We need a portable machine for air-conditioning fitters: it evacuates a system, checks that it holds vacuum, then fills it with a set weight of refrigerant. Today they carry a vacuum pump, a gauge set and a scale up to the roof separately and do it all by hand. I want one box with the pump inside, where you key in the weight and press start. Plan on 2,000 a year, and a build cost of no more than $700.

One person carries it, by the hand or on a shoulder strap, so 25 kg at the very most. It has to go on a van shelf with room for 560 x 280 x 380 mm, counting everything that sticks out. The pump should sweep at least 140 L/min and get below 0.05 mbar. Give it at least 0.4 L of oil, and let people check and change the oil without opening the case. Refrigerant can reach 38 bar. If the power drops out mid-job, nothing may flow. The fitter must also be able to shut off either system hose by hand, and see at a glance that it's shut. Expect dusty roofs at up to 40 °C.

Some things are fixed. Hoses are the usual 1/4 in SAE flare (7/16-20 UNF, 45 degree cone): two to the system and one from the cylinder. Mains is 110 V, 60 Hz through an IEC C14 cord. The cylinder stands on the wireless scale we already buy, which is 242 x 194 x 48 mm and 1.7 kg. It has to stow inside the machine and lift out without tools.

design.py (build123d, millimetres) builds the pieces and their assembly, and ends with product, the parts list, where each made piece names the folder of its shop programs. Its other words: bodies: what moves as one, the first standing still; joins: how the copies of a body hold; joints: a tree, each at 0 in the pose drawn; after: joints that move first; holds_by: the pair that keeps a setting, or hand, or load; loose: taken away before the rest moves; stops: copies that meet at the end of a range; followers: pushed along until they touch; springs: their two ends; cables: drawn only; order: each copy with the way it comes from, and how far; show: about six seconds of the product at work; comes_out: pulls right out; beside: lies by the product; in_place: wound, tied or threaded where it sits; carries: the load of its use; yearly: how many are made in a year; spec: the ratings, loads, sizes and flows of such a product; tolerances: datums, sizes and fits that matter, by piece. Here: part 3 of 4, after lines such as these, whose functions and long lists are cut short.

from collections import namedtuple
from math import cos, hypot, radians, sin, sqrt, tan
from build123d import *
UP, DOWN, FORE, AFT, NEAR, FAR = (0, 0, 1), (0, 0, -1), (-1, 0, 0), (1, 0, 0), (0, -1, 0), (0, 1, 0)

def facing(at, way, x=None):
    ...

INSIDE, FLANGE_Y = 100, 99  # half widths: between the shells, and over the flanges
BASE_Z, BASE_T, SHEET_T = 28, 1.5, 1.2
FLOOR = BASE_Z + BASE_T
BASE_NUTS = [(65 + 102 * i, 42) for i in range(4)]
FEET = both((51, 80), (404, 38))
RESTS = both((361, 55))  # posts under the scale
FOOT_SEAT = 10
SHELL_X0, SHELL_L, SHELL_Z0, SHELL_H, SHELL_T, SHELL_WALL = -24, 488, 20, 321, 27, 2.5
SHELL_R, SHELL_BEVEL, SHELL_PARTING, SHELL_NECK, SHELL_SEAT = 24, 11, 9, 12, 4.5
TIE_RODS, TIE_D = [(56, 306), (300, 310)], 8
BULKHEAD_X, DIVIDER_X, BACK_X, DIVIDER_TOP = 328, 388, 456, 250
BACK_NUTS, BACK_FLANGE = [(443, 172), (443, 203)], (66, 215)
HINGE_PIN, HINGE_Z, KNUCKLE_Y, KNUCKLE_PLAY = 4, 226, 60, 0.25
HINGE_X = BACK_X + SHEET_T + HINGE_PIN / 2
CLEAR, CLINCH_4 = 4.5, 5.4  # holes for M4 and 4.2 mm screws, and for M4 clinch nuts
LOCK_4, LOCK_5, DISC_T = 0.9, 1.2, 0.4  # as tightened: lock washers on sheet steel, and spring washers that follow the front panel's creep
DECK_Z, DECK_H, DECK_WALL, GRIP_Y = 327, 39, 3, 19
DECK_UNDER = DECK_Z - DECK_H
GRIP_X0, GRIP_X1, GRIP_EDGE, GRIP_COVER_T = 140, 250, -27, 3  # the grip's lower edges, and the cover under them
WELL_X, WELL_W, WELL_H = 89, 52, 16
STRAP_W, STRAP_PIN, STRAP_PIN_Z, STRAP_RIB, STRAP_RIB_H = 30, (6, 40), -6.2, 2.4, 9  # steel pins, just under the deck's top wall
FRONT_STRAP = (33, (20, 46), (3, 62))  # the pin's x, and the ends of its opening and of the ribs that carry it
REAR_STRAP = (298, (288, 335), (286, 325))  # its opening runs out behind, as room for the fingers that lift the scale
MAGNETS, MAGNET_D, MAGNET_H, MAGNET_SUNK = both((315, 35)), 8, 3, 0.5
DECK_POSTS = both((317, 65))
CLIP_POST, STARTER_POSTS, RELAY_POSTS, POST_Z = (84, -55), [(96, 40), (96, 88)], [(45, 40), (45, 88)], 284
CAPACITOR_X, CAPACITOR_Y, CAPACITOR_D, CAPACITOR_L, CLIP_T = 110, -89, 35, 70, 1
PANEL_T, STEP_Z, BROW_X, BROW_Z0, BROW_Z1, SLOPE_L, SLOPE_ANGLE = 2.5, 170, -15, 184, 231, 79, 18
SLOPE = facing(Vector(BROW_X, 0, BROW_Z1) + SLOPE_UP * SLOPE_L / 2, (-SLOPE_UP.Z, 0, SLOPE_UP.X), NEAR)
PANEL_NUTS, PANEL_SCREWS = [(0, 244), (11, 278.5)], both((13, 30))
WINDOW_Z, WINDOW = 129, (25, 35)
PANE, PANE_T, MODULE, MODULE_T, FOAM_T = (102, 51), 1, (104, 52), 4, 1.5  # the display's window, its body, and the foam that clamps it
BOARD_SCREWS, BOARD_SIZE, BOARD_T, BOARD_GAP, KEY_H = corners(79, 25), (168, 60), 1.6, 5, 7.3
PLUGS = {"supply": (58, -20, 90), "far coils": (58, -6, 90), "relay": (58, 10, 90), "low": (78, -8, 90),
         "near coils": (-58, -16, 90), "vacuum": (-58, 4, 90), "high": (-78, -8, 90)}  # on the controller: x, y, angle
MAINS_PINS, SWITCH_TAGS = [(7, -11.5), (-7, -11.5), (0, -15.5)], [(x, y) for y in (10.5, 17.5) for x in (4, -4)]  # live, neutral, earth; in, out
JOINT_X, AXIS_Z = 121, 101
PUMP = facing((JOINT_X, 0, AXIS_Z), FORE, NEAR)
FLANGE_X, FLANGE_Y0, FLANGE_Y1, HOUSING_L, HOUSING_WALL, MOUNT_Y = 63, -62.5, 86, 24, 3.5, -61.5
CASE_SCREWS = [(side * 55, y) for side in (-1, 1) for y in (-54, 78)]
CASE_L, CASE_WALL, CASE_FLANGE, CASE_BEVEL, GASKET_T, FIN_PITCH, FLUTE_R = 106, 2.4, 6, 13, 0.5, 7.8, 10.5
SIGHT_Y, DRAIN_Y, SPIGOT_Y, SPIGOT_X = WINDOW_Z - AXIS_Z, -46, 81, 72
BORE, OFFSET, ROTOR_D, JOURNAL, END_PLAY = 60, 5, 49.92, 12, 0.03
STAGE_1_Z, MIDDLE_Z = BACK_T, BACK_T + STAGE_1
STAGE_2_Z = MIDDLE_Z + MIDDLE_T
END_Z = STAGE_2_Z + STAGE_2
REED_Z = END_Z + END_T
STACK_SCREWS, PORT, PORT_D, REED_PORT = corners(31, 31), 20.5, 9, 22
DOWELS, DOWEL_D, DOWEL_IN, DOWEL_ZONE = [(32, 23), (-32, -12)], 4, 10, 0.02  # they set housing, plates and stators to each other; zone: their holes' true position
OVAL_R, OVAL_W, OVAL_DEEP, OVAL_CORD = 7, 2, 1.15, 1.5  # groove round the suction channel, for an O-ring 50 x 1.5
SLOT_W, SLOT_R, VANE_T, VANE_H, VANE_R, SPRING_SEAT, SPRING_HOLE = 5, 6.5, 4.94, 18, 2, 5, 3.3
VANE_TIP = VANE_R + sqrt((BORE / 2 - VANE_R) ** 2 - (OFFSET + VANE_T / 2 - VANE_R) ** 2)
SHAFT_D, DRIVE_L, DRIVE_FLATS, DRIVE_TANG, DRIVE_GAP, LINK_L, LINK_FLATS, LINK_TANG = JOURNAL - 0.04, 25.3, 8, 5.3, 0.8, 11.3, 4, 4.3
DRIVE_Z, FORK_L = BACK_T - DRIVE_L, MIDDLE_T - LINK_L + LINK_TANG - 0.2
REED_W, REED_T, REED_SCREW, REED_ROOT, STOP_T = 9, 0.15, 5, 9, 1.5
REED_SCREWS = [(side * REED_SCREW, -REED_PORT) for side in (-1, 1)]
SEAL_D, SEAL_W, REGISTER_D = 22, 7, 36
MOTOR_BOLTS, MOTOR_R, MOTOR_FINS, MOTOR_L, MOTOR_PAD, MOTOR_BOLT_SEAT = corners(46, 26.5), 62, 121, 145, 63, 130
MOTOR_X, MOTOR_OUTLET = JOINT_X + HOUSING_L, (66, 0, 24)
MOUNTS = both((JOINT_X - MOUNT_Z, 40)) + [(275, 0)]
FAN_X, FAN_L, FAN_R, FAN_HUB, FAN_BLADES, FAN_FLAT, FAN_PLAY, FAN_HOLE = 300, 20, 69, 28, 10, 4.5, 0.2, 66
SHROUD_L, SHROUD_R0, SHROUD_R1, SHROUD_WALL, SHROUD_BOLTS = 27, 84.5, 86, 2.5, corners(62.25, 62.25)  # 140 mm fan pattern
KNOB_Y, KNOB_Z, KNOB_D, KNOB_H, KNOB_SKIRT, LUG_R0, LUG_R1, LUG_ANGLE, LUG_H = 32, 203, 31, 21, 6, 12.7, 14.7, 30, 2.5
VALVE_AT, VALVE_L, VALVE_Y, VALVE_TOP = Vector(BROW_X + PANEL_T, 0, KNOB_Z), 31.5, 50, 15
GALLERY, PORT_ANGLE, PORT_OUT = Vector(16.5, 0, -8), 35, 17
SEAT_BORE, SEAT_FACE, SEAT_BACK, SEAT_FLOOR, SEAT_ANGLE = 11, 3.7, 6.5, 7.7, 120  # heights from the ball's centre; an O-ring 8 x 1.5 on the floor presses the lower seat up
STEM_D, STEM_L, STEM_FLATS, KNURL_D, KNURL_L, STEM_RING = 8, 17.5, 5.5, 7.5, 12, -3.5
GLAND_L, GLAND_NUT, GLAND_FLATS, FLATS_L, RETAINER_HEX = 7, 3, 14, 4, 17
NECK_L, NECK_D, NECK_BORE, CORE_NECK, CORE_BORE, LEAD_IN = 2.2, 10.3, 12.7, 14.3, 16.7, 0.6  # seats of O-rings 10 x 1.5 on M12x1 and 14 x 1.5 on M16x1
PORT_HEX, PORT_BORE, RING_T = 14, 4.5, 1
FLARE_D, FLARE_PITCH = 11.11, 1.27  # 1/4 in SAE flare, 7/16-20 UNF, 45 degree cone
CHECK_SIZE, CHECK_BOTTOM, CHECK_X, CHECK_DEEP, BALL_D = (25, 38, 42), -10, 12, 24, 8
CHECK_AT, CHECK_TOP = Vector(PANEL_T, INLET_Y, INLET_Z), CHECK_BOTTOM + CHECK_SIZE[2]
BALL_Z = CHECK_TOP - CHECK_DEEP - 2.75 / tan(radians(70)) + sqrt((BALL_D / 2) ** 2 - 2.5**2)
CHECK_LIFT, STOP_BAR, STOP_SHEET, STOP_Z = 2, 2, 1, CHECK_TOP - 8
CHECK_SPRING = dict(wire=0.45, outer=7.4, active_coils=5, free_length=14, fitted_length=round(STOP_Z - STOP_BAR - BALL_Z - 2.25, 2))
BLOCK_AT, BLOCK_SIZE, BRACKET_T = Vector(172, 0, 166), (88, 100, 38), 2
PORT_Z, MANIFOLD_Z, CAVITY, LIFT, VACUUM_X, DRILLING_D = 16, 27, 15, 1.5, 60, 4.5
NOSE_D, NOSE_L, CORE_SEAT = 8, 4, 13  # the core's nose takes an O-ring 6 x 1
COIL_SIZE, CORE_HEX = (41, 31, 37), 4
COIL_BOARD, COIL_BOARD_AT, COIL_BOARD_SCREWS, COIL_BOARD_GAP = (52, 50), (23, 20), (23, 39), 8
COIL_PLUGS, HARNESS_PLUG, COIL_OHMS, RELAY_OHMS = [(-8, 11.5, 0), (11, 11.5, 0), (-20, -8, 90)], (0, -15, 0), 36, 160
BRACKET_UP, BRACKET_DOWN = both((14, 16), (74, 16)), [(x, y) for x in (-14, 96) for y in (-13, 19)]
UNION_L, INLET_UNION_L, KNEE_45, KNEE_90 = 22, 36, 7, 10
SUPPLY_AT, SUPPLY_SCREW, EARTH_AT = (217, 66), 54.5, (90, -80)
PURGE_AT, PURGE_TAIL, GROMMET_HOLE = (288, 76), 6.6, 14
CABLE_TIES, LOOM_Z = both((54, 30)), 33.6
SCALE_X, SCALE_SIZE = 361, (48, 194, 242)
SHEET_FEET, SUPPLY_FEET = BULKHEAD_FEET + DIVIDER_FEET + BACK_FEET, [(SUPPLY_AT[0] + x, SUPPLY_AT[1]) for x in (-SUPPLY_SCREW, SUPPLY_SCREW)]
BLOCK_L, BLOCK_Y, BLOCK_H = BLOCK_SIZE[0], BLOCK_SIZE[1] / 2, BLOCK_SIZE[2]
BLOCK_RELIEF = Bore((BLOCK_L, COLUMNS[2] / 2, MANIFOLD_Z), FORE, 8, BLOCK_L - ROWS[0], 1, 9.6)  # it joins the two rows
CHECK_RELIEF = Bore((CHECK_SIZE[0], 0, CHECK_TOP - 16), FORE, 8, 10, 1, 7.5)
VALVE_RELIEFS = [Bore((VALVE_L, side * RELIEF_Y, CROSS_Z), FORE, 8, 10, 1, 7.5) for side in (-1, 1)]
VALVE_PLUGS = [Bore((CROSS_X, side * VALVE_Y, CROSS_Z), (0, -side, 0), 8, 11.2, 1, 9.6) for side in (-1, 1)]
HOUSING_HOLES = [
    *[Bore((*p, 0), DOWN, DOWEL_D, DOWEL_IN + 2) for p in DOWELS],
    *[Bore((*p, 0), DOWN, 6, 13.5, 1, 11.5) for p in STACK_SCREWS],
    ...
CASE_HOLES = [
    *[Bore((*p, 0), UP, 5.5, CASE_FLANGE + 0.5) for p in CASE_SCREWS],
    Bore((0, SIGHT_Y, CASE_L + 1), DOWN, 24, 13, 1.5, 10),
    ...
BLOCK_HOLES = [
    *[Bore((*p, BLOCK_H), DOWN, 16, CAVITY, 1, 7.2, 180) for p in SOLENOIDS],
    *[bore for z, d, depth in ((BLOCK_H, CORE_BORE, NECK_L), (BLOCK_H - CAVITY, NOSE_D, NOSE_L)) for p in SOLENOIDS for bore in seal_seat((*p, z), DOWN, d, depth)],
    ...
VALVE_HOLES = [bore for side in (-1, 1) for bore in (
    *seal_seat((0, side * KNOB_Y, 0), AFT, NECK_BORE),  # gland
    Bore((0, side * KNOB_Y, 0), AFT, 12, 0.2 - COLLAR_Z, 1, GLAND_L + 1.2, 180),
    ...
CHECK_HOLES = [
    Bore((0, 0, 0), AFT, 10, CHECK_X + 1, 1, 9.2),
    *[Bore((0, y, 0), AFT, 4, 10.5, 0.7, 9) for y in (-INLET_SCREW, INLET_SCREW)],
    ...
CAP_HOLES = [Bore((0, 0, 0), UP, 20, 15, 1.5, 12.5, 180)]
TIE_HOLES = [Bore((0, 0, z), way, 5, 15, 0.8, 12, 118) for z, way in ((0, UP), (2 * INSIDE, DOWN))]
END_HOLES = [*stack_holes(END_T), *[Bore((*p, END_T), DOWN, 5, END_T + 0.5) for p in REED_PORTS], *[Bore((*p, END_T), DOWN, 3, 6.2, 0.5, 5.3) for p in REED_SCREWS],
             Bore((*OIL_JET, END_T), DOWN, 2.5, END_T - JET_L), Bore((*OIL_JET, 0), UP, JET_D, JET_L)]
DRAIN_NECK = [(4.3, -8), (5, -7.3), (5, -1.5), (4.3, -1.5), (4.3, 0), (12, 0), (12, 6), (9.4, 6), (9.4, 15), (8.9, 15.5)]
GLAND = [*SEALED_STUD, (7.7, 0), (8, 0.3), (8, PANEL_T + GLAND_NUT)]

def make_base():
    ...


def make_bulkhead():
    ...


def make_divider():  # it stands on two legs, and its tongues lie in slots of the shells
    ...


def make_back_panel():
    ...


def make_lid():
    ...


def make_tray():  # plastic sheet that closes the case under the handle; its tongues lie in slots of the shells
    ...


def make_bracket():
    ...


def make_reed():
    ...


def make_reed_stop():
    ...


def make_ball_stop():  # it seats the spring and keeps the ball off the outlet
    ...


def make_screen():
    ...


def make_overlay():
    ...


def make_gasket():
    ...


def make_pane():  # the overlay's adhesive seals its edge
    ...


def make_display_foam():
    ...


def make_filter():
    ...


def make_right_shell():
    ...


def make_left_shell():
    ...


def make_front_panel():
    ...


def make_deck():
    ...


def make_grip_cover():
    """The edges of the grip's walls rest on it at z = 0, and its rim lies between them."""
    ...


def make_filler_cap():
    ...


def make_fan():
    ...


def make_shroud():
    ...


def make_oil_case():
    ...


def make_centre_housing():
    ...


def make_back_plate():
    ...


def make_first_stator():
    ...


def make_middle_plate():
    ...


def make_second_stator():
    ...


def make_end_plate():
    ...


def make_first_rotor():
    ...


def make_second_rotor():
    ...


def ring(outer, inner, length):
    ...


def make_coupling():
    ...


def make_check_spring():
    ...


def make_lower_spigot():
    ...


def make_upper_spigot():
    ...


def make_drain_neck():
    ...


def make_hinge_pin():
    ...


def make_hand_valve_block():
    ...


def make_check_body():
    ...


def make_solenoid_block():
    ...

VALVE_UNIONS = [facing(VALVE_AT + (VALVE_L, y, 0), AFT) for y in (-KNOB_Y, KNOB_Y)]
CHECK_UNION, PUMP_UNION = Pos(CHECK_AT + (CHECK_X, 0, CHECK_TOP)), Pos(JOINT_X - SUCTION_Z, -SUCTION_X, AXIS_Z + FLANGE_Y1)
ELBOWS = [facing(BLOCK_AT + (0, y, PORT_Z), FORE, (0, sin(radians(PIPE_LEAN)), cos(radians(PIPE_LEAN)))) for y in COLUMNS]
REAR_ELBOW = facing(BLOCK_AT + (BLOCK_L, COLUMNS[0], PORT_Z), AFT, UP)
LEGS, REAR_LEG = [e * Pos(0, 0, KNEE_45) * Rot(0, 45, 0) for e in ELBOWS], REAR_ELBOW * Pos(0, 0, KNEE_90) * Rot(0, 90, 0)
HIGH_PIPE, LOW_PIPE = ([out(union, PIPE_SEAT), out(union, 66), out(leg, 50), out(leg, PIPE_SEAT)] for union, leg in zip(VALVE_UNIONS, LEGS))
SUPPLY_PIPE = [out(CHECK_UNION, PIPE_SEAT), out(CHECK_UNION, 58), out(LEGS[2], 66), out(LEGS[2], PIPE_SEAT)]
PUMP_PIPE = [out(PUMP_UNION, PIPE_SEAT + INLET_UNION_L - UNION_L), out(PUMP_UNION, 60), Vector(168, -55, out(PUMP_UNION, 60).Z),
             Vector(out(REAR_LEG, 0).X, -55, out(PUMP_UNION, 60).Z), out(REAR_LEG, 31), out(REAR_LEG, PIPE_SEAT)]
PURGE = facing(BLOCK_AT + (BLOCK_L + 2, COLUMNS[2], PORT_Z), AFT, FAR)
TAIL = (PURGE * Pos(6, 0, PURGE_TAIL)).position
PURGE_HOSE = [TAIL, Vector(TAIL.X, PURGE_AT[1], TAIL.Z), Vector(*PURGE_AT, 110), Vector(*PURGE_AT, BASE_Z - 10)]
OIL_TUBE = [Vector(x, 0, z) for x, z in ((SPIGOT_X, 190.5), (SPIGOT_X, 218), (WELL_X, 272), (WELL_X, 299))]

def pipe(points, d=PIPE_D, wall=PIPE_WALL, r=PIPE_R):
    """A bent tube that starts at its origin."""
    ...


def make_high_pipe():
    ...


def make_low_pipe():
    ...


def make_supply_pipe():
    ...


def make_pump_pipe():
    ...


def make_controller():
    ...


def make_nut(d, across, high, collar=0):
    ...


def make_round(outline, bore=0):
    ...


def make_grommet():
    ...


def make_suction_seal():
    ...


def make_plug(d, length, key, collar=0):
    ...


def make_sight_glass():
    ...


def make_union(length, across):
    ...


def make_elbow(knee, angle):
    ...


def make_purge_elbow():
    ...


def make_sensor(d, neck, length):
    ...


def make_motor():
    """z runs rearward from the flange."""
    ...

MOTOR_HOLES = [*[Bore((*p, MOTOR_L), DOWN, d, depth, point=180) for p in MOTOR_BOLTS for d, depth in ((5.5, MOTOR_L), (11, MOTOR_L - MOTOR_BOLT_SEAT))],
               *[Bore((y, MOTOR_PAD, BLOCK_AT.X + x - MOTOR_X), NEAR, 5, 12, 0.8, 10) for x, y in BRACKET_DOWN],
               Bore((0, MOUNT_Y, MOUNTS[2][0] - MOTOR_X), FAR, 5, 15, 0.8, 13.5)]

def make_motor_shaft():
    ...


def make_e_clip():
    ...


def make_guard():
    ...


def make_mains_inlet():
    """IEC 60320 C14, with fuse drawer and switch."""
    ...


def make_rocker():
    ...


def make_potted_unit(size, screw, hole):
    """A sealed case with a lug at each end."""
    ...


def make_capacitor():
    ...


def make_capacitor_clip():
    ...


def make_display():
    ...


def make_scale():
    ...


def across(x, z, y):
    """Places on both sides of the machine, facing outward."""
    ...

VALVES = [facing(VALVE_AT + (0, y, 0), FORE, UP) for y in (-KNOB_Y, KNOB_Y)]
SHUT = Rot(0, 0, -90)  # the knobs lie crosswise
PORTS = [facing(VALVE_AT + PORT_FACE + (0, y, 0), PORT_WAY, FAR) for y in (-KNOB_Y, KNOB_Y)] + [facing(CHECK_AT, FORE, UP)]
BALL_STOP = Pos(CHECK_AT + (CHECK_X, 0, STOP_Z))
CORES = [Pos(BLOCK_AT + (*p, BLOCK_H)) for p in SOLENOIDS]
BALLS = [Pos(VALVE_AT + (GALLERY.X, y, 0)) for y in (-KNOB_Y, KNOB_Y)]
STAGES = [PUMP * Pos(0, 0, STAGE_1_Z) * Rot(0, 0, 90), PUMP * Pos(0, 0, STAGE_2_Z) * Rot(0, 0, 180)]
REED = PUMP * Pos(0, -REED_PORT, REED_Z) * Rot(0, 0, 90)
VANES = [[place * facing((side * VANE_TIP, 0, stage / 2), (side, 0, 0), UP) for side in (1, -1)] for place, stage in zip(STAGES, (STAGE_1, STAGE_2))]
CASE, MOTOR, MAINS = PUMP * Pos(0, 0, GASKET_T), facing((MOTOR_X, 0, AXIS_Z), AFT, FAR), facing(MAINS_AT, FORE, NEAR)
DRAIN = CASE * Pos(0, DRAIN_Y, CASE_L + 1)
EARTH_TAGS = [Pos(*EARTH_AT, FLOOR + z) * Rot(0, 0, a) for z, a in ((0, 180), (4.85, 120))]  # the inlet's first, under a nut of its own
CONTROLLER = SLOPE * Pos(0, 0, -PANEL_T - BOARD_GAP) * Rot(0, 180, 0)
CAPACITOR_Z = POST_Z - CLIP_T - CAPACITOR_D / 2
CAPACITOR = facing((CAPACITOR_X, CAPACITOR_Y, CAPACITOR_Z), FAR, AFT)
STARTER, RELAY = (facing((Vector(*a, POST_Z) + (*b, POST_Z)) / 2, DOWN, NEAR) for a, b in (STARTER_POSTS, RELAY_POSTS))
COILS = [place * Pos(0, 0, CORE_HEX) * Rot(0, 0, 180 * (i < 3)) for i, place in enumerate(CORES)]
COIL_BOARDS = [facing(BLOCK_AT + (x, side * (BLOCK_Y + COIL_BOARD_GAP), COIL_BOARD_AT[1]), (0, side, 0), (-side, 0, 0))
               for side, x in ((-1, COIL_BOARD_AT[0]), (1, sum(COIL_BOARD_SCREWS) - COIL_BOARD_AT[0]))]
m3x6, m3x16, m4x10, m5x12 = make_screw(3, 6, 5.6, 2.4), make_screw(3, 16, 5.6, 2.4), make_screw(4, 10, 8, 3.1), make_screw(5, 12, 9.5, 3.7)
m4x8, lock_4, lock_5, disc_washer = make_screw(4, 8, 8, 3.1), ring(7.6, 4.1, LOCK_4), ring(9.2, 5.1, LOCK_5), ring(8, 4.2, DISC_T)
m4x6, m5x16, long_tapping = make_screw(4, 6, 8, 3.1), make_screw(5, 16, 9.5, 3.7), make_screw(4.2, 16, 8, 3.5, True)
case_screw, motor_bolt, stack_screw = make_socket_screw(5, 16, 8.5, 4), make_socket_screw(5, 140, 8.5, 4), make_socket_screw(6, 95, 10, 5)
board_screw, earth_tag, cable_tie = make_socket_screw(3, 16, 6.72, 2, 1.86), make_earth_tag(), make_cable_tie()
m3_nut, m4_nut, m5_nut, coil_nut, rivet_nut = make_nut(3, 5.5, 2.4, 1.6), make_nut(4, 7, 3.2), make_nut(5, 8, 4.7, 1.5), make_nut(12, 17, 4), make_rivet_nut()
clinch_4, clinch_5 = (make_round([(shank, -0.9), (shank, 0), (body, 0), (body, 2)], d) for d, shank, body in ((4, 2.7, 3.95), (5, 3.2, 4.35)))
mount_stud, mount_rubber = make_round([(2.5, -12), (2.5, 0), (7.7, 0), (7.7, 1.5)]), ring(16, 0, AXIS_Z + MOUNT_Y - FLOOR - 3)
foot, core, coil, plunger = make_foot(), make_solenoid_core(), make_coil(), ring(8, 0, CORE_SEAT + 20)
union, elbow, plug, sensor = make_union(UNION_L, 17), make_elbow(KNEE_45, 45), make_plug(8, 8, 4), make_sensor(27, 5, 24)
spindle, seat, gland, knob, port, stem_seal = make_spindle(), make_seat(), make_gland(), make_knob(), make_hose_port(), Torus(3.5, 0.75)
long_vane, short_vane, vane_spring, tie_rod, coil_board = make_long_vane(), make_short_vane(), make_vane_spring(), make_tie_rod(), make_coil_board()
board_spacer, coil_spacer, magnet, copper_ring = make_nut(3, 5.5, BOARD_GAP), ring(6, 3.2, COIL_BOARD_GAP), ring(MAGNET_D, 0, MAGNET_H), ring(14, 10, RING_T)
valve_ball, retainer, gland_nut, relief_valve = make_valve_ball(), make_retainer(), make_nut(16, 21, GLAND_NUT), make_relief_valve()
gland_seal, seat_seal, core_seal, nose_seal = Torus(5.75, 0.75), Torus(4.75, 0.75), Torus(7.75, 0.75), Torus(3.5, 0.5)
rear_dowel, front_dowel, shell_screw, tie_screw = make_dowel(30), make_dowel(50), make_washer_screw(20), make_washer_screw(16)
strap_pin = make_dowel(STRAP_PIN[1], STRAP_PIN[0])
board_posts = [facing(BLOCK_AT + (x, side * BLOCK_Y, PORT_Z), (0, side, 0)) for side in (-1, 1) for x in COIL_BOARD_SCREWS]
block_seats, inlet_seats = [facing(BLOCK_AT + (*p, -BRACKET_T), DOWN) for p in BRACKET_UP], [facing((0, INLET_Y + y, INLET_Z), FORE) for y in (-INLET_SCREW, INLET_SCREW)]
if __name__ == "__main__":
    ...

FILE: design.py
    sheet_seats, panel_seats = [facing((*p, BASE_Z), DOWN) for p in SHEET_FEET], [facing((*p, BASE_Z - PANEL_T + 0.18), DOWN) for p in PANEL_SCREWS]
    tab_y = [FLANGE_Y - (x - BROW_X) * tan(radians(0.6)) for x, _ in PANEL_NUTS]

    assembly = Compound(children=[
        Pos() * make_base(),  # Base-1
        *[Pos(*p, BASE_Z) * foot for p in FEET],  # Foot
        *[facing((*p, FLOOR), DOWN) * foot for p in RESTS],  # Foot
        *[facing((*p, BASE_Z - FOOT_SEAT), DOWN) * m5x16 for p in FEET],  # Foot screw
        *[Pos(*p, FLOOR + FOOT_SEAT) * m5x16 for p in RESTS],  # Foot screw
        *[Pos(*p, FLOOR) * clinch_5 for p in FEET],  # Foot nut
        *[facing((*p, BASE_Z), DOWN) * clinch_5 for p in RESTS],  # Foot nut
        *[Pos(*p, FLOOR) * clinch_4 for p in PANEL_SCREWS],  # Base nut
        *[facing((*p, BASE_Z), DOWN) * clinch_4 for p in SUPPLY_FEET],  # Base nut
        Pos(*PURGE_AT, BASE_Z) * make_grommet(),  # Grommet-1
        *[place * rivet_nut for p in BASE_NUTS + BACK_NUTS for place in across(*p, FLANGE_Y)],  # Rivet nut
        *[place * rivet_nut for p, y in zip(PANEL_NUTS, tab_y) for place in across(*p, y)],  # Rivet nut
        Pos(*EARTH_AT, BASE_Z) * ring(4, 0, 12),  # Earth stud-1
        *[place * earth_tag for place in EARTH_TAGS],  # Earth tag
        *[place * Pos(0, 0, 0.75) * lock_4 for place in EARTH_TAGS],  # Earth washer
        *[place * Pos(0, 0, 1.65) * Rot(0, 0, 30) * m4_nut for place in EARTH_TAGS],  # Earth nut
        *[facing((*p, BASE_Z + 4.75), NEAR, AFT) * cable_tie for p in CABLE_TIES],  # Cable tie
        Pos(*SUPPLY_AT, FLOOR) * make_potted_unit((35, 26), SUPPLY_SCREW, CLEAR),  # Power supply-1
        *[Pos(*p, FLOOR + 2.5) * m4x6 for p in SUPPLY_FEET],  # Supply screw
        *[Pos(*p, FLOOR) * mount_stud for p in MOUNTS],  # Mount stud
        *[facing((*p, AXIS_Z + MOUNT_Y), DOWN) * mount_stud for p in MOUNTS],  # Mount stud
        *[Pos(*p, FLOOR + 1.5) * mount_rubber for p in MOUNTS],  # Mount rubber
        *[facing((*p, BASE_Z), DOWN) * m5_nut for p in MOUNTS],  # Mount nut
        PUMP * make_centre_housing(),  # Centre housing-1
        PUMP * Pos(0, 0, -SEAL_W - 0.3) * make_round([(7.4, 0), (SEAL_D / 2, 0), (SEAL_D / 2, SEAL_W)], JOURNAL - 0.1),  # Shaft seal-1
        PUMP * Pos(0, 0, OVAL_DEEP / 2) * make_suction_seal(),  # Suction seal-1
        PUMP * make_back_plate(),  # Back plate-1
        PUMP * Pos(0, 0, STAGE_1_Z) * make_first_stator(),  # First stator-1
        PUMP * Pos(0, 0, MIDDLE_Z) * make_middle_plate(),  # Middle plate-1
        PUMP * Pos(0, 0, STAGE_2_Z) * make_second_stator(),  # Second stator-1
        PUMP * Pos(0, 0, END_Z) * make_end_plate(),  # End plate-1
        *[PUMP * Pos(*p, -DOWEL_IN) * rear_dowel for p in DOWELS],  # Rear dowel
        *[PUMP * Pos(*p, MIDDLE_Z - DOWEL_IN) * front_dowel for p in DOWELS],  # Front dowel

        STAGES[0] * make_first_rotor(),  # First rotor-1
        STAGES[1] * make_second_rotor(),  # Second rotor-1
        *[place * long_vane for place in VANES[0]],  # Long vane
        *[place * short_vane for place in VANES[1]],  # Short vane
        *[pair[1] * Pos(0, 0, SPRING_SEAT - VANE_H) * Rot(180, 0, 0) * vane_spring for pair in VANES],  # Vane spring
        REED * make_reed(),  # Reed-1
        REED * Pos(0, 0, REED_T) * make_reed_stop(),  # Reed stop-1
        *[PUMP * Pos(*p, REED_Z + REED_T + STOP_T) * m3x6 for p in REED_SCREWS],  # Reed screw
        *[PUMP * Pos(*p, REED_Z) * stack_screw for p in STACK_SCREWS],  # Stack screw
        PUMP * make_gasket(),  # Gasket-1
        CASE * make_oil_case(),  # Oil case-1
        *[CASE * Pos(*p, CASE_FLANGE) * case_screw for p in CASE_SCREWS],  # Case screw
        CASE * Pos(0, SIGHT_Y, CASE_L + 1) * make_sight_glass(),  # Sight glass-1
        *[DRAIN * Pos(0, 0, z) * copper_ring for z in (0, 1 + DRAIN_NECK[-1][1])],  # Drain ring
        DRAIN * Pos(0, 0, 1) * make_drain_neck(),  # Drain neck-1
        DRAIN * Pos(0, 0, 2 + DRAIN_NECK[-1][1]) * make_plug(10, 8, 5, 14),  # Drain plug-1
        Pos(SPIGOT_X, 0, AXIS_Z + SPIGOT_Y) * ring(22, 16, 1.5),  # Spigot ring-1
        Pos(SPIGOT_X, 0, AXIS_Z + SPIGOT_Y + 1.5) * make_lower_spigot(),  # Lower spigot-1
        PUMP * Pos(0, 0, DRIVE_Z - DRIVE_TANG - DRIVE_GAP / 2) * make_coupling(),  # Coupling-1
        MOTOR * make_motor(),  # Motor-1
        MOTOR * make_motor_shaft(),  # Motor shaft-1
        *[MOTOR * Pos(*p, MOTOR_BOLT_SEAT) * motor_bolt for p in MOTOR_BOLTS],  # Motor bolt
        MOTOR * Pos(0, 0, FAN_X - MOTOR_X) * make_fan(),  # Fan-1
        MOTOR * Pos(0, 0, FAN_X - MOTOR_X + FAN_L + FAN_PLAY + 0.03) * make_e_clip(),  # Fan clip-1
        Pos(BLOCK_AT) * make_solenoid_block(),  # Solenoid block-1
        Pos(BLOCK_AT) * make_bracket(),  # Bracket-1
        *[place * lock_4 for place in block_seats + sheet_seats],  # Lock washer M4
        *[Pos(BLOCK_AT + p) * lock_5 for p in BRACKET_DOWN],  # Lock washer M5
        *[place * disc_washer for place in inlet_seats + panel_seats],  # Spring washer
        *[place * Pos(0, 0, LOCK_4) * m4x10 for place in block_seats],  # Screw M4
        *[place * Pos(0, 0, DISC_T) * m4x10 for place in inlet_seats],  # Screw M4
        *[Pos(BLOCK_AT + (*p, LOCK_5)) * m5x12 for p in BRACKET_DOWN],  # Bracket screw
        *[facing(BLOCK_AT + b.at, -Vector(b.way)) * plug for b in BLOCK_HOLES if b.d == 8 and b.pitch and b != BLOCK_RELIEF],  # Gallery plug
        *[facing(at + b.at, AFT) * relief_valve for at, b in ((BLOCK_AT, BLOCK_RELIEF), (CHECK_AT, CHECK_RELIEF), *[(VALVE_AT, r) for r in VALVE_RELIEFS])],  # Relief valve
        *[facing(VALVE_AT + b.at, -Vector(b.way)) * plug for b in VALVE_PLUGS],  # Gallery plug
        *[place * core for place in CORES],  # Solenoid core
        *[place * Pos(0, 0, -CORE_SEAT) * plunger for place in CORES],  # Plunger
        *[place * Pos(0, 0, -NECK_L / 2) * core_seal for place in CORES],  # Core seal
        *[place * Pos(0, 0, -CAVITY - NOSE_L / 2) * nose_seal for place in CORES],  # Nose seal
        *[place * coil for place in COILS],  # Coil
        *[place * Pos(0, 0, CORE_HEX + COIL_SIZE[2]) * coil_nut for place in CORES],  # Coil nut
        facing(BLOCK_AT + (VACUUM_X, -BLOCK_Y, PORT_Z), NEAR) * make_sensor(39, 18, 42),  # Vacuum sensor-1
        *[place * coil_spacer for place in board_posts],  # Coil board spacer
        *[place * coil_board for place in COIL_BOARDS],  # Coil board
        *[place * Pos(0, 0, COIL_BOARD_GAP + BOARD_T) * m3x16 for place in board_posts],  # Coil board screw
        *[place * elbow for place in ELBOWS],  # Elbow
        REAR_ELBOW * make_elbow(KNEE_90, 90),  # Rear elbow-1
        PURGE * make_purge_elbow(),  # Purge elbow-1
        Pos(TAIL) * pipe(PURGE_HOSE, 10, 2, 20),  # Purge hose-1
        facing(TAIL + (0, 5, 0), FAR) * ring(11, 9.8, 6),  # Hose clip-1
        *[place * union for place in (*VALVE_UNIONS, CHECK_UNION)],  # Union
        PUMP_UNION * make_union(INLET_UNION_L, 19),  # Pump union-1
        Pos(HIGH_PIPE[0]) * make_high_pipe(),  # High pipe-1
        Pos(LOW_PIPE[0]) * make_low_pipe(),  # Low pipe-1
        Pos(SUPPLY_PIPE[0]) * make_supply_pipe(),  # Supply pipe-1
        Pos(PUMP_PIPE[0]) * make_pump_pipe(),  # Pump pipe-1
        Pos(CHECK_AT) * make_check_body(),  # Check body-1
        Pos(CHECK_AT + (CHECK_X, 0, BALL_Z)) * Sphere(BALL_D / 2),  # Check ball-1
        BALL_STOP * Pos(0, 0, -STOP_BAR - CHECK_SPRING["fitted_length"]) * make_check_spring(),  # Check spring-1
        BALL_STOP * Rot(90, 0, 0) * make_ball_stop(),  # Ball stop-1
        Pos() * make_front_panel(),  # Front panel-1
        facing((PANEL_T, 0, WINDOW_Z), FORE, NEAR) * make_screen(),  # Screen-1
        SLOPE * make_pane(),  # Pane-1
        SLOPE * make_overlay(),  # Overlay-1
        Pos(VALVE_AT) * make_hand_valve_block(),  # Hand valve block-1
        *[place * Pos(0, 0, -(SEAT_BACK + SEAT_FLOOR) / 2) * seat_seal for place in BALLS],  # Seat seal
        *[place * Rot(angle, 0, 0) * seat for angle in (0, 180) for place in BALLS],  # Seat
        *[place * Pos(0, 0, -GALLERY.X) * SHUT * valve_ball for place in VALVES],  # Valve ball
        *[place * Pos(0, 0, VALVE_TOP) * retainer for place in BALLS],  # Retainer
        *[place * SHUT * spindle for place in VALVES],  # Spindle
        *[place * Pos(0, 0, STEM_RING) * stem_seal for place in VALVES],  # Stem seal
        *[place * gland for place in VALVES],  # Gland
        *[place * Pos(0, 0, -NECK_L / 2) * gland_seal for place in VALVES],  # Gland seal
        *[place * Pos(0, 0, VALVE_TOP - NECK_L / 2) * gland_seal for place in BALLS],  # Gland seal
        *[place * Pos(0, 0, PANEL_T) * gland_nut for place in VALVES],  # Gland nut
        *[place * Pos(0, 0, PANEL_T + 0.3) * SHUT * Rot(0, 0, -90) * knob for place in VALVES],  # Knob
        *[place * copper_ring for place in PORTS],  # Port ring
        *[place * Pos(0, 0, RING_T) * port for place in PORTS],  # Hose port
        *[place * sensor for place in across(VALVE_AT.X + GALLERY.X, KNOB_Z + GALLERY.Z, VALVE_Y)],  # Pressure sensor
        CONTROLLER * make_controller(),  # Controller-1

        SLOPE * Pos(0, 0, -PANEL_T - BOARD_GAP) * make_display(),  # Display-1
        SLOPE * Pos(0, 0, MODULE_T - PANEL_T - BOARD_GAP) * make_display_foam(),  # Display foam-1
        *[SLOPE * Pos(p) * board_screw for p in BOARD_SCREWS],  # Board screw
        *[SLOPE * Pos(*p, -PANEL_T - BOARD_GAP) * board_spacer for p in BOARD_SCREWS],  # Board spacer
        *[SLOPE * Pos(*p, -PANEL_T - BOARD_GAP - BOARD_T) * Rot(180, 0, 0) * m3_nut for p in BOARD_SCREWS],  # Board nut
        MAINS * make_mains_inlet(),  # Mains inlet-1
        MAINS * Pos(0, 14, 2) * Rot(0, -9, 0) * make_rocker(),  # Rocker-1
        Pos() * make_bulkhead(),  # Bulkhead-1
        facing((BULKHEAD_X, 0, AXIS_Z), FORE, NEAR) * make_shroud(),  # Shroud-1
        facing((BULKHEAD_X + SHEET_T, 0, AXIS_Z), AFT, FAR) * make_guard(),  # Guard-1
        *[facing((BULKHEAD_X + SHEET_T + 2, y, AXIS_Z + z), AFT) * long_tapping for y, z in SHROUD_BOLTS],  # Post screw
        *[facing((*p, DECK_UNDER - SHEET_T), DOWN) * long_tapping for p in DECK_POSTS],  # Post screw
        *[facing((*p, POST_Z - t), DOWN) * long_tapping for spots, t in (([CLIP_POST], 2 * CLIP_T), (STARTER_POSTS + RELAY_POSTS, 2.5)) for p in spots],  # Post screw
        Pos() * make_divider(),  # Divider-1
        Pos() * make_back_panel(),  # Back panel-1
        *[Pos(*p, FLOOR + SHEET_T) * clinch_4 for p in SHEET_FEET],  # Sheet nut
        *[place * Pos(0, 0, LOCK_4) * m4x8 for place in sheet_seats],  # Sheet screw
        *[place * Pos(0, 0, DISC_T) * m4x8 for place in panel_seats],  # Sheet screw
        Pos(SCALE_X, 0, FLOOR + BASE_Z) * make_scale(),  # Scale-1
        Pos() * make_lid(),  # Lid-1
        facing((HINGE_X, 1 - FLANGE_Y, HINGE_Z), FAR) * make_hinge_pin(),  # Hinge pin-1
        Pos(0, 0, DECK_Z) * make_deck(),  # Deck-1
        *[Pos(*p, DECK_Z - MAGNET_H - MAGNET_SUNK) * magnet for p in MAGNETS],  # Magnet
        *[facing((x, -STRAP_PIN[1] / 2, DECK_Z + STRAP_PIN_Z), FAR) * strap_pin for x, *_ in (FRONT_STRAP, REAR_STRAP)],  # Strap pin
        Pos((GRIP_X0 + GRIP_X1) / 2, 0, DECK_Z + GRIP_EDGE) * make_grip_cover(),  # Grip cover-1
        *[facing((x, -INSIDE, z), FAR) * tie_rod for x, z in TIE_RODS],  # Tie rod
        Pos(WELL_X, 0, DECK_Z - WELL_H) * make_upper_spigot(),  # Upper spigot-1
        Pos(WELL_X, 0, DECK_Z - WELL_H - DECK_WALL - 5) * make_nut(20, 24, 5),  # Spigot nut-1
        Pos(WELL_X, 0, DECK_Z - WELL_H + 5.4) * Torus(9.75, 1),  # Cap seal-1
        Pos(WELL_X, 0, DECK_Z - WELL_H + 4) * make_filler_cap(),  # Filler cap-1
        Pos(WELL_X, 0, DECK_Z - WELL_H + 28.5) * make_filter(),  # Filter-1
        Pos(OIL_TUBE[0]) * pipe(OIL_TUBE, 20, 3, 50),  # Oil tube-1
        CAPACITOR * make_capacitor(),  # Capacitor-1
        facing((CAPACITOR_X, CLIP_POST[1], CAPACITOR_Z), NEAR, AFT) * make_capacitor_clip(),  # Capacitor clip-1
        STARTER * make_potted_unit((34, 22), 24, CLEAR),  # Starter-1
        RELAY * make_potted_unit((27, 28), 24, CLEAR),  # Relay-1

        facing((0, INSIDE, 0), NEAR, AFT) * make_left_shell(),  # Left shell-1
        *[facing((x, INSIDE + SHELL_SEAT, z), FAR) * shell_screw for x, z in BASE_NUTS + PANEL_NUTS + BACK_NUTS],  # Shell screw
        *[facing((x, INSIDE + SHELL_SEAT, z), FAR) * tie_screw for x, z in TIE_RODS],  # Tie screw
        Pos(175, 125, 0) * make_right_shell(),  # Right shell-1
        Pos(300, 335, SHELL_T) * make_tray(),  # Tray-1
        *[facing((400 + 18 * i, 134, 4.9), DOWN) * shell_screw for i in range(8)],  # Shell screw
        *[facing((550 + 18 * i, 134, 4.9), DOWN) * tie_screw for i in range(2)],  # Tie screw
    ])


def copies(name, *numbers):
    """Names of copies: 1 to n, or from the first number to the second."""
    first, last = (1, *numbers)[-2:]
    return [f"{name}-{i}" for i in range(first, last + 1)]


def thread(male, d, pitch, z0, z1):
    return {"male": male, "d": d, "pitch": pitch, "from": [0, 0, z0], "to": [0, 0, z1]}


def tapped(bores):
    return [{"male": False, "d": b.d, "pitch": b.pitch, "from": list(b.at), "to": list(Vector(b.at) + Vector(b.way) * b.thread)} for b in bores if b.pitch]


def made(name, material, finish, **more):
    return {name: {"folder": name.lower().replace(" ", "_"), "material": material, "finish": finish, **more}}


def bought(name, what, material, finish, grams, *threads, **more):
    return {name: {"bought": what, "material": material, "finish": finish, "grams": grams, **({"threads": list(threads)} if threads else {}), **more}}


def put(names, way, travel):
    return {"put": [names] if isinstance(names, str) else names, "from": list(way), "travel": travel}


def group(name, first, *steps):
    return {"group": name, "steps": [{"put": [first] if isinstance(first, str) else first}, *steps]}


def spot(place, *local):
    return list((place * Pos(*local)).position)


def wires(d, cores, *via):
    """Cables that lie side by side along via; each core is its colour, its start, and its own points from via to its end."""
    def ways(points):
        return [(Vector(b) - Vector(a)).normalized() for a, b in zip(points[:1] + points, points[1:] + points[-1:])]

    cables, radius = [], d * (0, 0.5, 0.6, 0.72, 0.87)[len(cores) - 1]
    for i, (colour, start, *rest) in enumerate(cores):
        shared = [Vector(p) + (w.cross(Vector(1, 1, 1)).normalized() * radius).rotate(Axis((0, 0, 0), w), 360 * i / len(cores)) for p, w in zip(via, ways([cores[0][1], *via, cores[0][2]])[1:])]
        points = [start, *shared, *rest]
        cables.append({"d": d, "finish": f"{colour} plastic", "through": [["frame", list(p), list(way)] for p, way in zip(points, ways(points))]})
    return cables


def plug_pin(place, plug, pin=0):
    """Where a lead leaves a connector on a board; pin counts from its middle."""
    return spot(place * Pos(*plug[:2], BOARD_T + 6) * Rot(0, 0, plug[2]), 2.5 * pin, 0, 0)


STEEL, PAINT, ALLOY, IRON, BRASS, NYLON = "steel DC01", "#c3c6ca paint", "aluminium 6061-T6", "cast iron", "brass C360", "PA6-GF30"
BASE_STEEL = "structural steel S355"
MOTOR_NAME = "single-phase induction motor 110 V 60 Hz 373 W, 3450 rpm, with thermal cut-out"
CORE_NAME = "normally closed solenoid cartridge valve M16x1 with its own 4 mm seat, pressure-balanced, tight both ways to 45 bar, with return spring"
INLET_NAME = "IEC appliance inlet with switch and fuse, C14, 10 A, snap-in, 2 mm"  # with a 5 x 20 slow fuse of 10 A
MOUNT_NAME = "rubber buffer mount 16 x 10 M5, 70 Shore A, two studs 12 mm"
STUD_12, STUD_10 = thread(True, 12, 1.5, 0, -8), thread(True, 10, 1, 0, -8)
SLOPE_OUT, LEG_OUT = tuple(Plane(SLOPE).z_dir), Plane(LEGS[0]).z_dir
VANE_NAMES = [*copies("Long vane", 2), *copies("Short vane", 2)]
NEAR_SCREWS = [*copies("Shell screw", 9, 16), *copies("Tie screw", 3, 4)]
VANE_PLACES = [*VANES[0], *VANES[1]]
VANE_TRAVEL = [BORE / 2 - OFFSET - VANE_TIP - 0.02, BORE / 2 + OFFSET - VANE_TIP + 0.02]
PIN_L, PIN_N, EARTH, SWITCH_L, SWITCH_N, LIVE, NEUTRAL = (spot(MAINS, *p, -31) for p in MAINS_PINS + SWITCH_TAGS)
SUPPLY = Pos(*SUPPLY_AT, FLOOR + 13) * Pos(6 - SUPPLY_SCREW, 0, 0)
CAPACITOR_TAGS = [spot(CAPACITOR, 0, y, CAPACITOR_L + 6) for y in (-8, 8)]
MOTOR_LEADS = [spot(MOTOR * Pos(MOTOR_OUTLET), 0, 0, z) for z in (-7, -2, 3, 8)]
LOOM = [(41, -72, 66), (54, -70, 42), *[(CABLE_TIES[0][0], y, LOOM_Z) for y in (-50, -30, 30, 50)], (64, 70, 38)]
CABLES = [  # mains cores are 1.5 mm2, with insulated push-on receptacles
    *[cable for colour, a, b in (("brown", PIN_L, SWITCH_L), ("blue", PIN_N, SWITCH_N)) for cable in wires(2.6, [(colour, a, b)], (38, a[1] - 5, a[2] + 3), (38, b[1] - 5, b[2] - 3))],
    *wires(2.6, [("brown", LIVE, (120, 75, 42), spot(SUPPLY, 0, 9, 0)), ("blue", NEUTRAL, (120, 80, 42), spot(SUPPLY, 0, 13, 0)),
                 ("brown", LIVE, (90, 80, 70), (90, 78, 215), (56, 72, 242), spot(RELAY, -8, 0, 28)), ("blue", NEUTRAL, (94, 77, 70), (96, 73, 220), spot(STARTER, -6, 0, 22)),
                 ("green", spot(EARTH_TAGS[1], 17, 0, 2.15), (110, 72, 62), (156, 78, 98), MOTOR_LEADS[0])], *LOOM),
    *wires(2.6, [("green", EARTH, spot(EARTH_TAGS[0], 17, 0, 2.15))], (45, -76, 37), (62, -80, 33)),
    *wires(2.6, [("brown", spot(RELAY, 8, 0, 28), spot(STARTER, -12, 0, 22))], (56, 58, 247), (86, 72, 251)),
    *wires(2.6, [("black", spot(STARTER, 0, 0, 22), MOTOR_LEADS[1]), ("blue", spot(STARTER, 6, 0, 22), MOTOR_LEADS[2])], (110, 82, 225), (150, 84, 140), (164, 78, 108)),
    *wires(2.6, [("red", spot(STARTER, 12, 0, 22), CAPACITOR_TAGS[0])], (100, 50, 252), (110, 10, 256)),
    *wires(2.6, [("red", CAPACITOR_TAGS[1], MOTOR_LEADS[3])], (120, 10, 268), (124, 74, 240), (160, 90, 145), (176, 80, 108)),
    *wires(1.8, [(colour, spot(SUPPLY, 2 * SUPPLY_SCREW - 12, 9 + 4 * i, 0), plug_pin(CONTROLLER, PLUGS["supply"], i - 0.5)) for i, colour in enumerate(("red", "black"))],
           (276, 78, 48), (272, 86, 75), (200, 92, 150), (60, 76, 225), (26, 60, 238)),
    *wires(1.4, [(colour, plug_pin(CONTROLLER, PLUGS["relay"], i - 0.5), spot(RELAY, 4 * i, 13.5, 12)) for i, colour in enumerate(("red", "black"))], (24, 60, 271)),
    *wires(3, [("grey", plug_pin(CONTROLLER, PLUGS["high"]), (VALVE_AT.X + GALLERY.X, -VALVE_Y - 24, KNOB_Z + GALLERY.Z))], (24, -80, 248), (18, -86, 212), (6, -84, 197)),
    *wires(3, [("grey", plug_pin(CONTROLLER, PLUGS["low"]), (VALVE_AT.X + GALLERY.X, VALVE_Y + 24, KNOB_Z + GALLERY.Z))], (24, 80, 248), (18, 86, 212), (6, 84, 197)),
    *wires(3, [("grey", plug_pin(CONTROLLER, PLUGS["vacuum"]), BLOCK_AT + (VACUUM_X, -BLOCK_Y - 26, PORT_Z - 19.5))], (30, -48, 250), (42, -46, 200), (70, -44, 187), (120, -48, 192), (146, -51, 192), (160, -54, 166), (215, -62, 156)),
    *wires(3.5, [("grey", plug_pin(CONTROLLER, PLUGS["near coils"]), plug_pin(COIL_BOARDS[0], HARNESS_PLUG))],
           (24, -54, 238), (40, -51, 198), (70, -49, 185), (120, -53, 192), (146, -56, 192), (160, -60, 166), (186, -73, 164)),
    *wires(3.5, [("grey", plug_pin(CONTROLLER, PLUGS["far coils"]), plug_pin(COIL_BOARDS[1], HARNESS_PLUG))], (26, 58, 250), (44, 60, 232), (110, 70, 200), (200, 78, 170)),
    *[cable for row, (side, x) in enumerate(((-1, -10), (1, BLOCK_L + 24))) for plug, coil in zip(COIL_PLUGS, COILS[3 * row:]) for cable in
      wires(1.2, [("white", plug_pin(COIL_BOARDS[row], plug, i - 0.5), spot(coil, COIL_SIZE[0] / 2 + 5, 10 * i - 5, COIL_SIZE[2] - 4)) for i in (0, 1)],
            Vector(plug_pin(COIL_BOARDS[row], plug)) + (0, 7 * side, 4), BLOCK_AT + (x, 56 * side, 58), (BLOCK_AT.X + x, coil.position.Y + 8 * side, BLOCK_AT.Z + 68))],
]

product = {
    "name": "Refrigerant charging machine with vacuum pump",
    "yearly": 2000,
    "pieces": {
        **made("Base", BASE_STEEL, PAINT), **made("Bulkhead", STEEL, PAINT), **made("Divider", STEEL, PAINT), **made("Back panel", STEEL, PAINT),
        **made("Lid", STEEL, PAINT), **made("Tray", "ABS V0", "#d2d5d8 plastic"), **made("Bracket", STEEL, "zinc steel"), **made("Reed stop", STEEL, "steel"),
        **made("Reed", "spring steel", "steel", flexible=True),
        **made("Ball stop", "stainless steel 304", "stainless steel"), **made("Pane", "PC", "clear"), **made("Display foam", "foam", "black foam"),
        **made("Screen", "foam", "black foam"), **made("Overlay", "PET", "#d2d5d8 plastic", flexible=True),
        **made("Gasket", "card", "#6b7a5a card"), **made("Filter", "foam", "grey foam"),  # gasket of oil-proof fibre sheet, filter and screen of open-cell foam
        **made("Left shell", "HDPE", "#e6e7e8 plastic"), **made("Right shell", "HDPE", "#e6e7e8 plastic"),
        **made("Front panel", "ABS V0", "#d2d5d8 plastic"), **made("Deck", NYLON, "#d2d5d8 plastic"), **made("Grip cover", NYLON, "#d2d5d8 plastic"),
        **made("Knob", NYLON, "#8d9196 plastic"), **made("Filler cap", NYLON, "#8d9196 plastic", threads=tapped(CAP_HOLES)),
        **made("Fan", NYLON, "white plastic"), **made("Shroud", "ABS V0", "#d2d5d8 plastic"), **made("Coupling", "steel C45", "blackened steel"),
        **made("Oil case", "aluminium A380", "aluminium", threads=tapped(CASE_HOLES)),
        **made("Centre housing", "aluminium A380", "aluminium", threads=tapped(HOUSING_HOLES)),
        **made("Back plate", IRON, IRON), **made("First stator", IRON, IRON), **made("Middle plate", IRON, IRON), **made("Second stator", IRON, IRON),
        **made("End plate", IRON, IRON, threads=tapped(END_HOLES)),
        **made("First rotor", "steel C45", "steel"), **made("Second rotor", "steel C45", "steel"),
        **made("Long vane", "phenolic laminate", "brown plastic"), **made("Short vane", "phenolic laminate", "brown plastic"),
        **made("Vane spring", "spring steel", "steel"), **made("Check spring", "stainless steel 304", "stainless steel"),
        **made("Lower spigot", ALLOY, "aluminium", threads=[thread(True, 16, 1.5, -2.5, -9)]),
        **made("Upper spigot", ALLOY, "aluminium", threads=[thread(True, 20, 1.5, -2.5, -12), thread(True, 20, 1.5, 6.5, 15)]),
        **made("Drain neck", ALLOY, "aluminium", threads=[thread(True, 10, 1, -1.5, -8), thread(False, 10, 1, 15.5, 6.5)]),
        **made("Hose port", BRASS, "brass", threads=[thread(True, 10, 1, -1.5, -9), thread(True, FLARE_D, FLARE_PITCH, 11, 17.8)]),
        **made("Gland", BRASS, "brass", threads=[thread(True, 12, 1, -NECK_L, -GLAND_L), thread(True, 16, 1, 0, GLAND[-1][1])]),
        **made("Retainer", BRASS, "brass", threads=[thread(True, 12, 1, -NECK_L, -GLAND_L)]),
        **made("Spindle", BRASS, "brass"), **made("Seat", "PTFE", "white plastic"),
        **made("Tie rod", ALLOY, "aluminium", threads=tapped(TIE_HOLES)), **made("Hinge pin", "stainless steel 304", "stainless steel"),
        **made("Hand valve block", ALLOY, "aluminium", threads=tapped(VALVE_HOLES)),

        **made("Check body", ALLOY, "aluminium", threads=tapped(CHECK_HOLES)),
        **made("Solenoid block", ALLOY, "aluminium", threads=tapped(BLOCK_HOLES)),
        **made("High pipe", "copper", "copper"), **made("Low pipe", "copper", "copper"), **made("Supply pipe", "copper", "copper"), **made("Pump pipe", "copper", "copper"),
        **made("Controller", "FR4", "green"), **made("Coil board", "FR4", "green"),
        **{name: {"bought": size} for name, size in {
            "Foot screw": "ISO7045 M5x16", "Bracket screw": "ISO7045 M5x12", "Screw M4": "ISO7045 M4x10",
            "Reed screw": "ISO7045 M3x6", "Coil board screw": "ISO7045 M3x16", "Board screw": "ISO10642 M3x16", "Stack screw": "ISO4762 M6x95",
            "Case screw": "ISO4762 M5x16", "Sheet screw": "ISO7045 M4x8", "Post screw": "TAPPING 4.2x16",
            "Supply screw": "ISO7045 M4x6", "Sheet nut": "CLINCH M4", "Foot nut": "CLINCH M5", "Base nut": "CLINCH M4", "Earth stud": "STUD M4x12", "Earth nut": "ISO4032 M4",
            "Mount nut": "ISO7040 M5", "Board nut": "ISO10511 M3", "Fan clip": "DIN6799 9", "Check ball": "BALL 8", "Magnet": "MAGNET 8x3",
            "Rear dowel": "ISO2338 4x30", "Front dowel": "ISO2338 4x50"}.items()},
        **{f"{name} seal": {"bought": f"ORING {size}", "material": "rubber CR"} for name, size in (("Stem", "5.5x1.5"), ("Gland", "10x1.5"), ("Seat", "8x1.5"), ("Core", "14x1.5"), ("Nose", "6x1"))},
        "Cap seal": {"bought": "ORING 17.5x2", "material": "rubber NBR"},
        **bought("Suction seal", "O-ring 50 x 1.5, FKM, laid in an oval groove", "rubber FKM", "black rubber", 0.5),
        **bought("Shell screw", "pan head screw M5 x 20 with captive washer 15 x 1.2", "zinc steel", "zinc steel", 5.6, thread(True, 5, 0.8, 0, -18.8)),
        **bought("Tie screw", "pan head screw M5 x 16 with captive washer 15 x 1.2", "zinc steel", "zinc steel", 5.1, thread(True, 5, 0.8, 0, -14.8)),
        **bought("Strap pin", "parallel pin ISO 2338 6 x 40, stainless", "stainless steel", "stainless steel", 8.9),
        **bought("Valve ball", "L-port valve ball 10 mm, bore 4, slotted, polished stainless steel", "stainless steel", "stainless steel", 3),
        **bought("Gland nut", "thin panel nut M16x1, hexagon 21, 3 thick, brass", "brass", "nickel", 4.5, thread(False, 16, 1, 0, GLAND_NUT)),
        **bought("Relief valve", "hydrostatic relief valve 42 bar, M8x1 taper, soft seat, vacuum-tight", "brass", "brass", 20, thread(True, 8, 1, 0, -6)),
        **bought("Foot", "rubber foot 28 x 28 with steel bush, screw hole M5", "rubber", "grey rubber", 20),
        **bought("Rivet nut", "blind rivet nut M5, flat head, sheet 0.5-3, steel", "zinc steel", "zinc steel", 2, thread(False, 5, 0.8, -6.5, -12)),
        **bought("Earth tag", "crimp ring terminal M4, 0.5-1.5 mm2", "copper, tinned", "tin", 0.6),
        **bought("Earth washer", "spring lock washer M4, DIN 127 B, 4.1 x 7.6 x 0.9", "spring steel", "zinc steel", 0.2),
        **bought("Lock washer M4", "spring lock washer M4, DIN 127 B, 4.1 x 7.6 x 0.9", "spring steel", "zinc steel", 0.2),
        **bought("Lock washer M5", "spring lock washer M5, DIN 127 B, 5.1 x 9.2 x 1.2", "spring steel", "zinc steel", 0.4),
        **bought("Spring washer", "conical spring washer DIN 2093 A, 8 x 4.2 x 0.4, stainless, 190 N", "stainless spring steel 301", "stainless steel", 0.1),
        **bought("Cable tie", "cable tie 3.6 x 140, nylon, 180 N", "pa6", "white plastic", 0.3, flexible=True),
        **bought("Grommet", "rubber grommet for a 14 mm hole, 14 x 10, 1.5 mm panel", "rubber", "black rubber", 1.06, flexible=True),
        **bought("Purge elbow", "elbow hose barb fitting M10x1, hose 6 mm, brass", "brass", "brass", 17.9, {**STUD_10, "taper": "1:16"}),
        **bought("Purge hose", "hose CR 6 x 10, 200 long", "rubber CR", "black rubber", 13, flexible=True),
        **bought("Hose clip", "ear clamp for a 10 mm hose, stainless", "stainless steel", "stainless steel", 1),
        **bought("Port ring", "flat sealing ring DIN 7603 10 x 14 x 1, copper, for M10", "copper, annealed", "copper", 0.6),
        **bought("Power supply", "potted power supply 100-240 V to 12 V, 30 W, fused and short-circuit proof", "white plastic, potted", "white plastic", 160),
        **bought("Mount stud", MOUNT_NAME, "zinc steel", "zinc steel", 4, thread(True, 5, 0.8, 0, -12)),
        **bought("Mount rubber", MOUNT_NAME, "rubber CR", "black rubber", 2, flexible=True),
        **bought("Shaft seal", "rotary shaft seal 12 x 22 x 7, type A, FKM", "rubber FKM", "black rubber", 4),
        **bought("Sight glass", "oil sight glass M24x1.5 with seal", "polyamide", "clear", 7, thread(True, 24, 1.5, 0, -7)),
        **bought("Drain ring", "flat sealing ring DIN 7603 10 x 14 x 1, copper, for M10", "copper, annealed", "copper", 0.6),
        **bought("Spigot ring", "flat sealing ring DIN 7603 16 x 22 x 1.5, copper, for M16", "copper, annealed", "copper", 2.4),
        **bought("Drain plug", "screw plug DIN908 M10x1, steel, hexagon socket 5", "mild steel S235", "zinc steel", 7, STUD_10),
        **bought("Gallery plug", "taper screw plug DIN906 M8x1, steel, hexagon socket 4", "mild steel S235", "blackened steel", 2.5, thread(True, 8, 1, 0, -8)),
        **bought("Motor", MOTOR_NAME, "aluminium", "aluminium", 5600, *tapped(MOTOR_HOLES)), **bought("Motor shaft", MOTOR_NAME, "steel", "steel", 160),
        **bought("Motor bolt", "motor through-bolt M5 x 140, socket head", "zinc steel", "zinc steel", 23, thread(True, 5, 0.8, -120, -140)),
        **bought("Solenoid core", CORE_NAME, "stainless steel", "stainless steel", 45, thread(True, 16, 1, -NECK_L, -6.5), thread(True, 12, 1, 40, 47)),
        **bought("Plunger", CORE_NAME, "stainless steel", "stainless steel", 12),
        **bought("Coil", "solenoid coil 12 V 4 W, 12 mm bore", "encapsulated copper", "#8d9196 plastic", 123),
        **bought("Coil nut", "thin panel nut M12x1, hexagon 17, 4 thick, brass", "brass", "nickel", 5, thread(False, 12, 1, 0, 4)),
        **bought("Spigot nut", "lock nut M20x1.5, hexagon 24, 5 thick, brass", "brass", "nickel", 8, thread(False, 20, 1.5, 0, 5)),
        **bought("Vacuum sensor", "Pirani vacuum sensor 5 V, M10x1 taper", "stainless steel", "stainless steel", 90, STUD_10),
        **bought("Pressure sensor", "pressure sensor 0-50 bar, 5 V, M10x1 taper", "stainless steel", "stainless steel", 50, STUD_10),
        **bought("Coil board spacer", "round spacer M3 x 8, bore 3.2, outside 6, nylon", "pa6", "white plastic", 0.2),
        **bought("Board spacer", "hexagon spacer M3 x 5, tapped right through, 5.5 across flats, brass", "brass", "nickel", 0.9, thread(False, 3, 0.5, 0, BOARD_GAP)),
        **bought("Elbow", "45 degree compression elbow, 8 mm tube x M12x1.5 taper, with nut and ring", "brass", "brass", 28, STUD_12),
        **bought("Rear elbow", "90 degree compression elbow, 8 mm tube x M12x1.5 taper, with nut and ring", "brass", "brass", 30, STUD_12),
        **bought("Union", "compression union, 8 mm tube x M12x1.5 taper, with nut and ring", "brass", "brass", 25, STUD_12),
        **bought("Pump union", "long compression union, 8 mm tube x M12x1.5 taper, with nut and ring", "brass", "brass", 45, STUD_12),
        **bought("Display", "segment LCD module 104 x 52, 5 V, lit, with serial driver", "glass", "#9db8a8 plastic", 60),
        **bought("Mains inlet", INLET_NAME, "pa6", "#6b6f75 plastic", 26), **bought("Rocker", INLET_NAME, "pc", "red plastic", 1.5),
        **bought("Guard", "wire finger guard for a 140 mm fan", "steel", "chrome", 55),
        **bought("Scale", "wireless refrigerant scale 100 kg, with cells", "ABS", "#a9adb2 plastic", 1700),
        **bought("Oil tube", "oil hose NBR 14 x 20, 110 long", "rubber NBR", "grey rubber", 22, flexible=True),
        **bought("Capacitor", "motor start capacitor 100 uF 250 V, 35 x 70, tags", "pp", "white plastic", 80),
        **bought("Capacitor clip", "P-clip 35 mm, band 20 wide, rubber-lined steel", "zinc steel", "zinc steel", 24),
        **bought("Starter", "electronic start switch for a capacitor-start motor, 110 V 15 A, with through terminals for the run winding", "potted plastic", "black plastic", 50),
        **bought("Relay", "flange-mounted power relay, contacts 30 A 250 V, 1 hp at 120 V, coil 12 V 0.9 W, tags", "pbt", "black plastic", 35),
    },
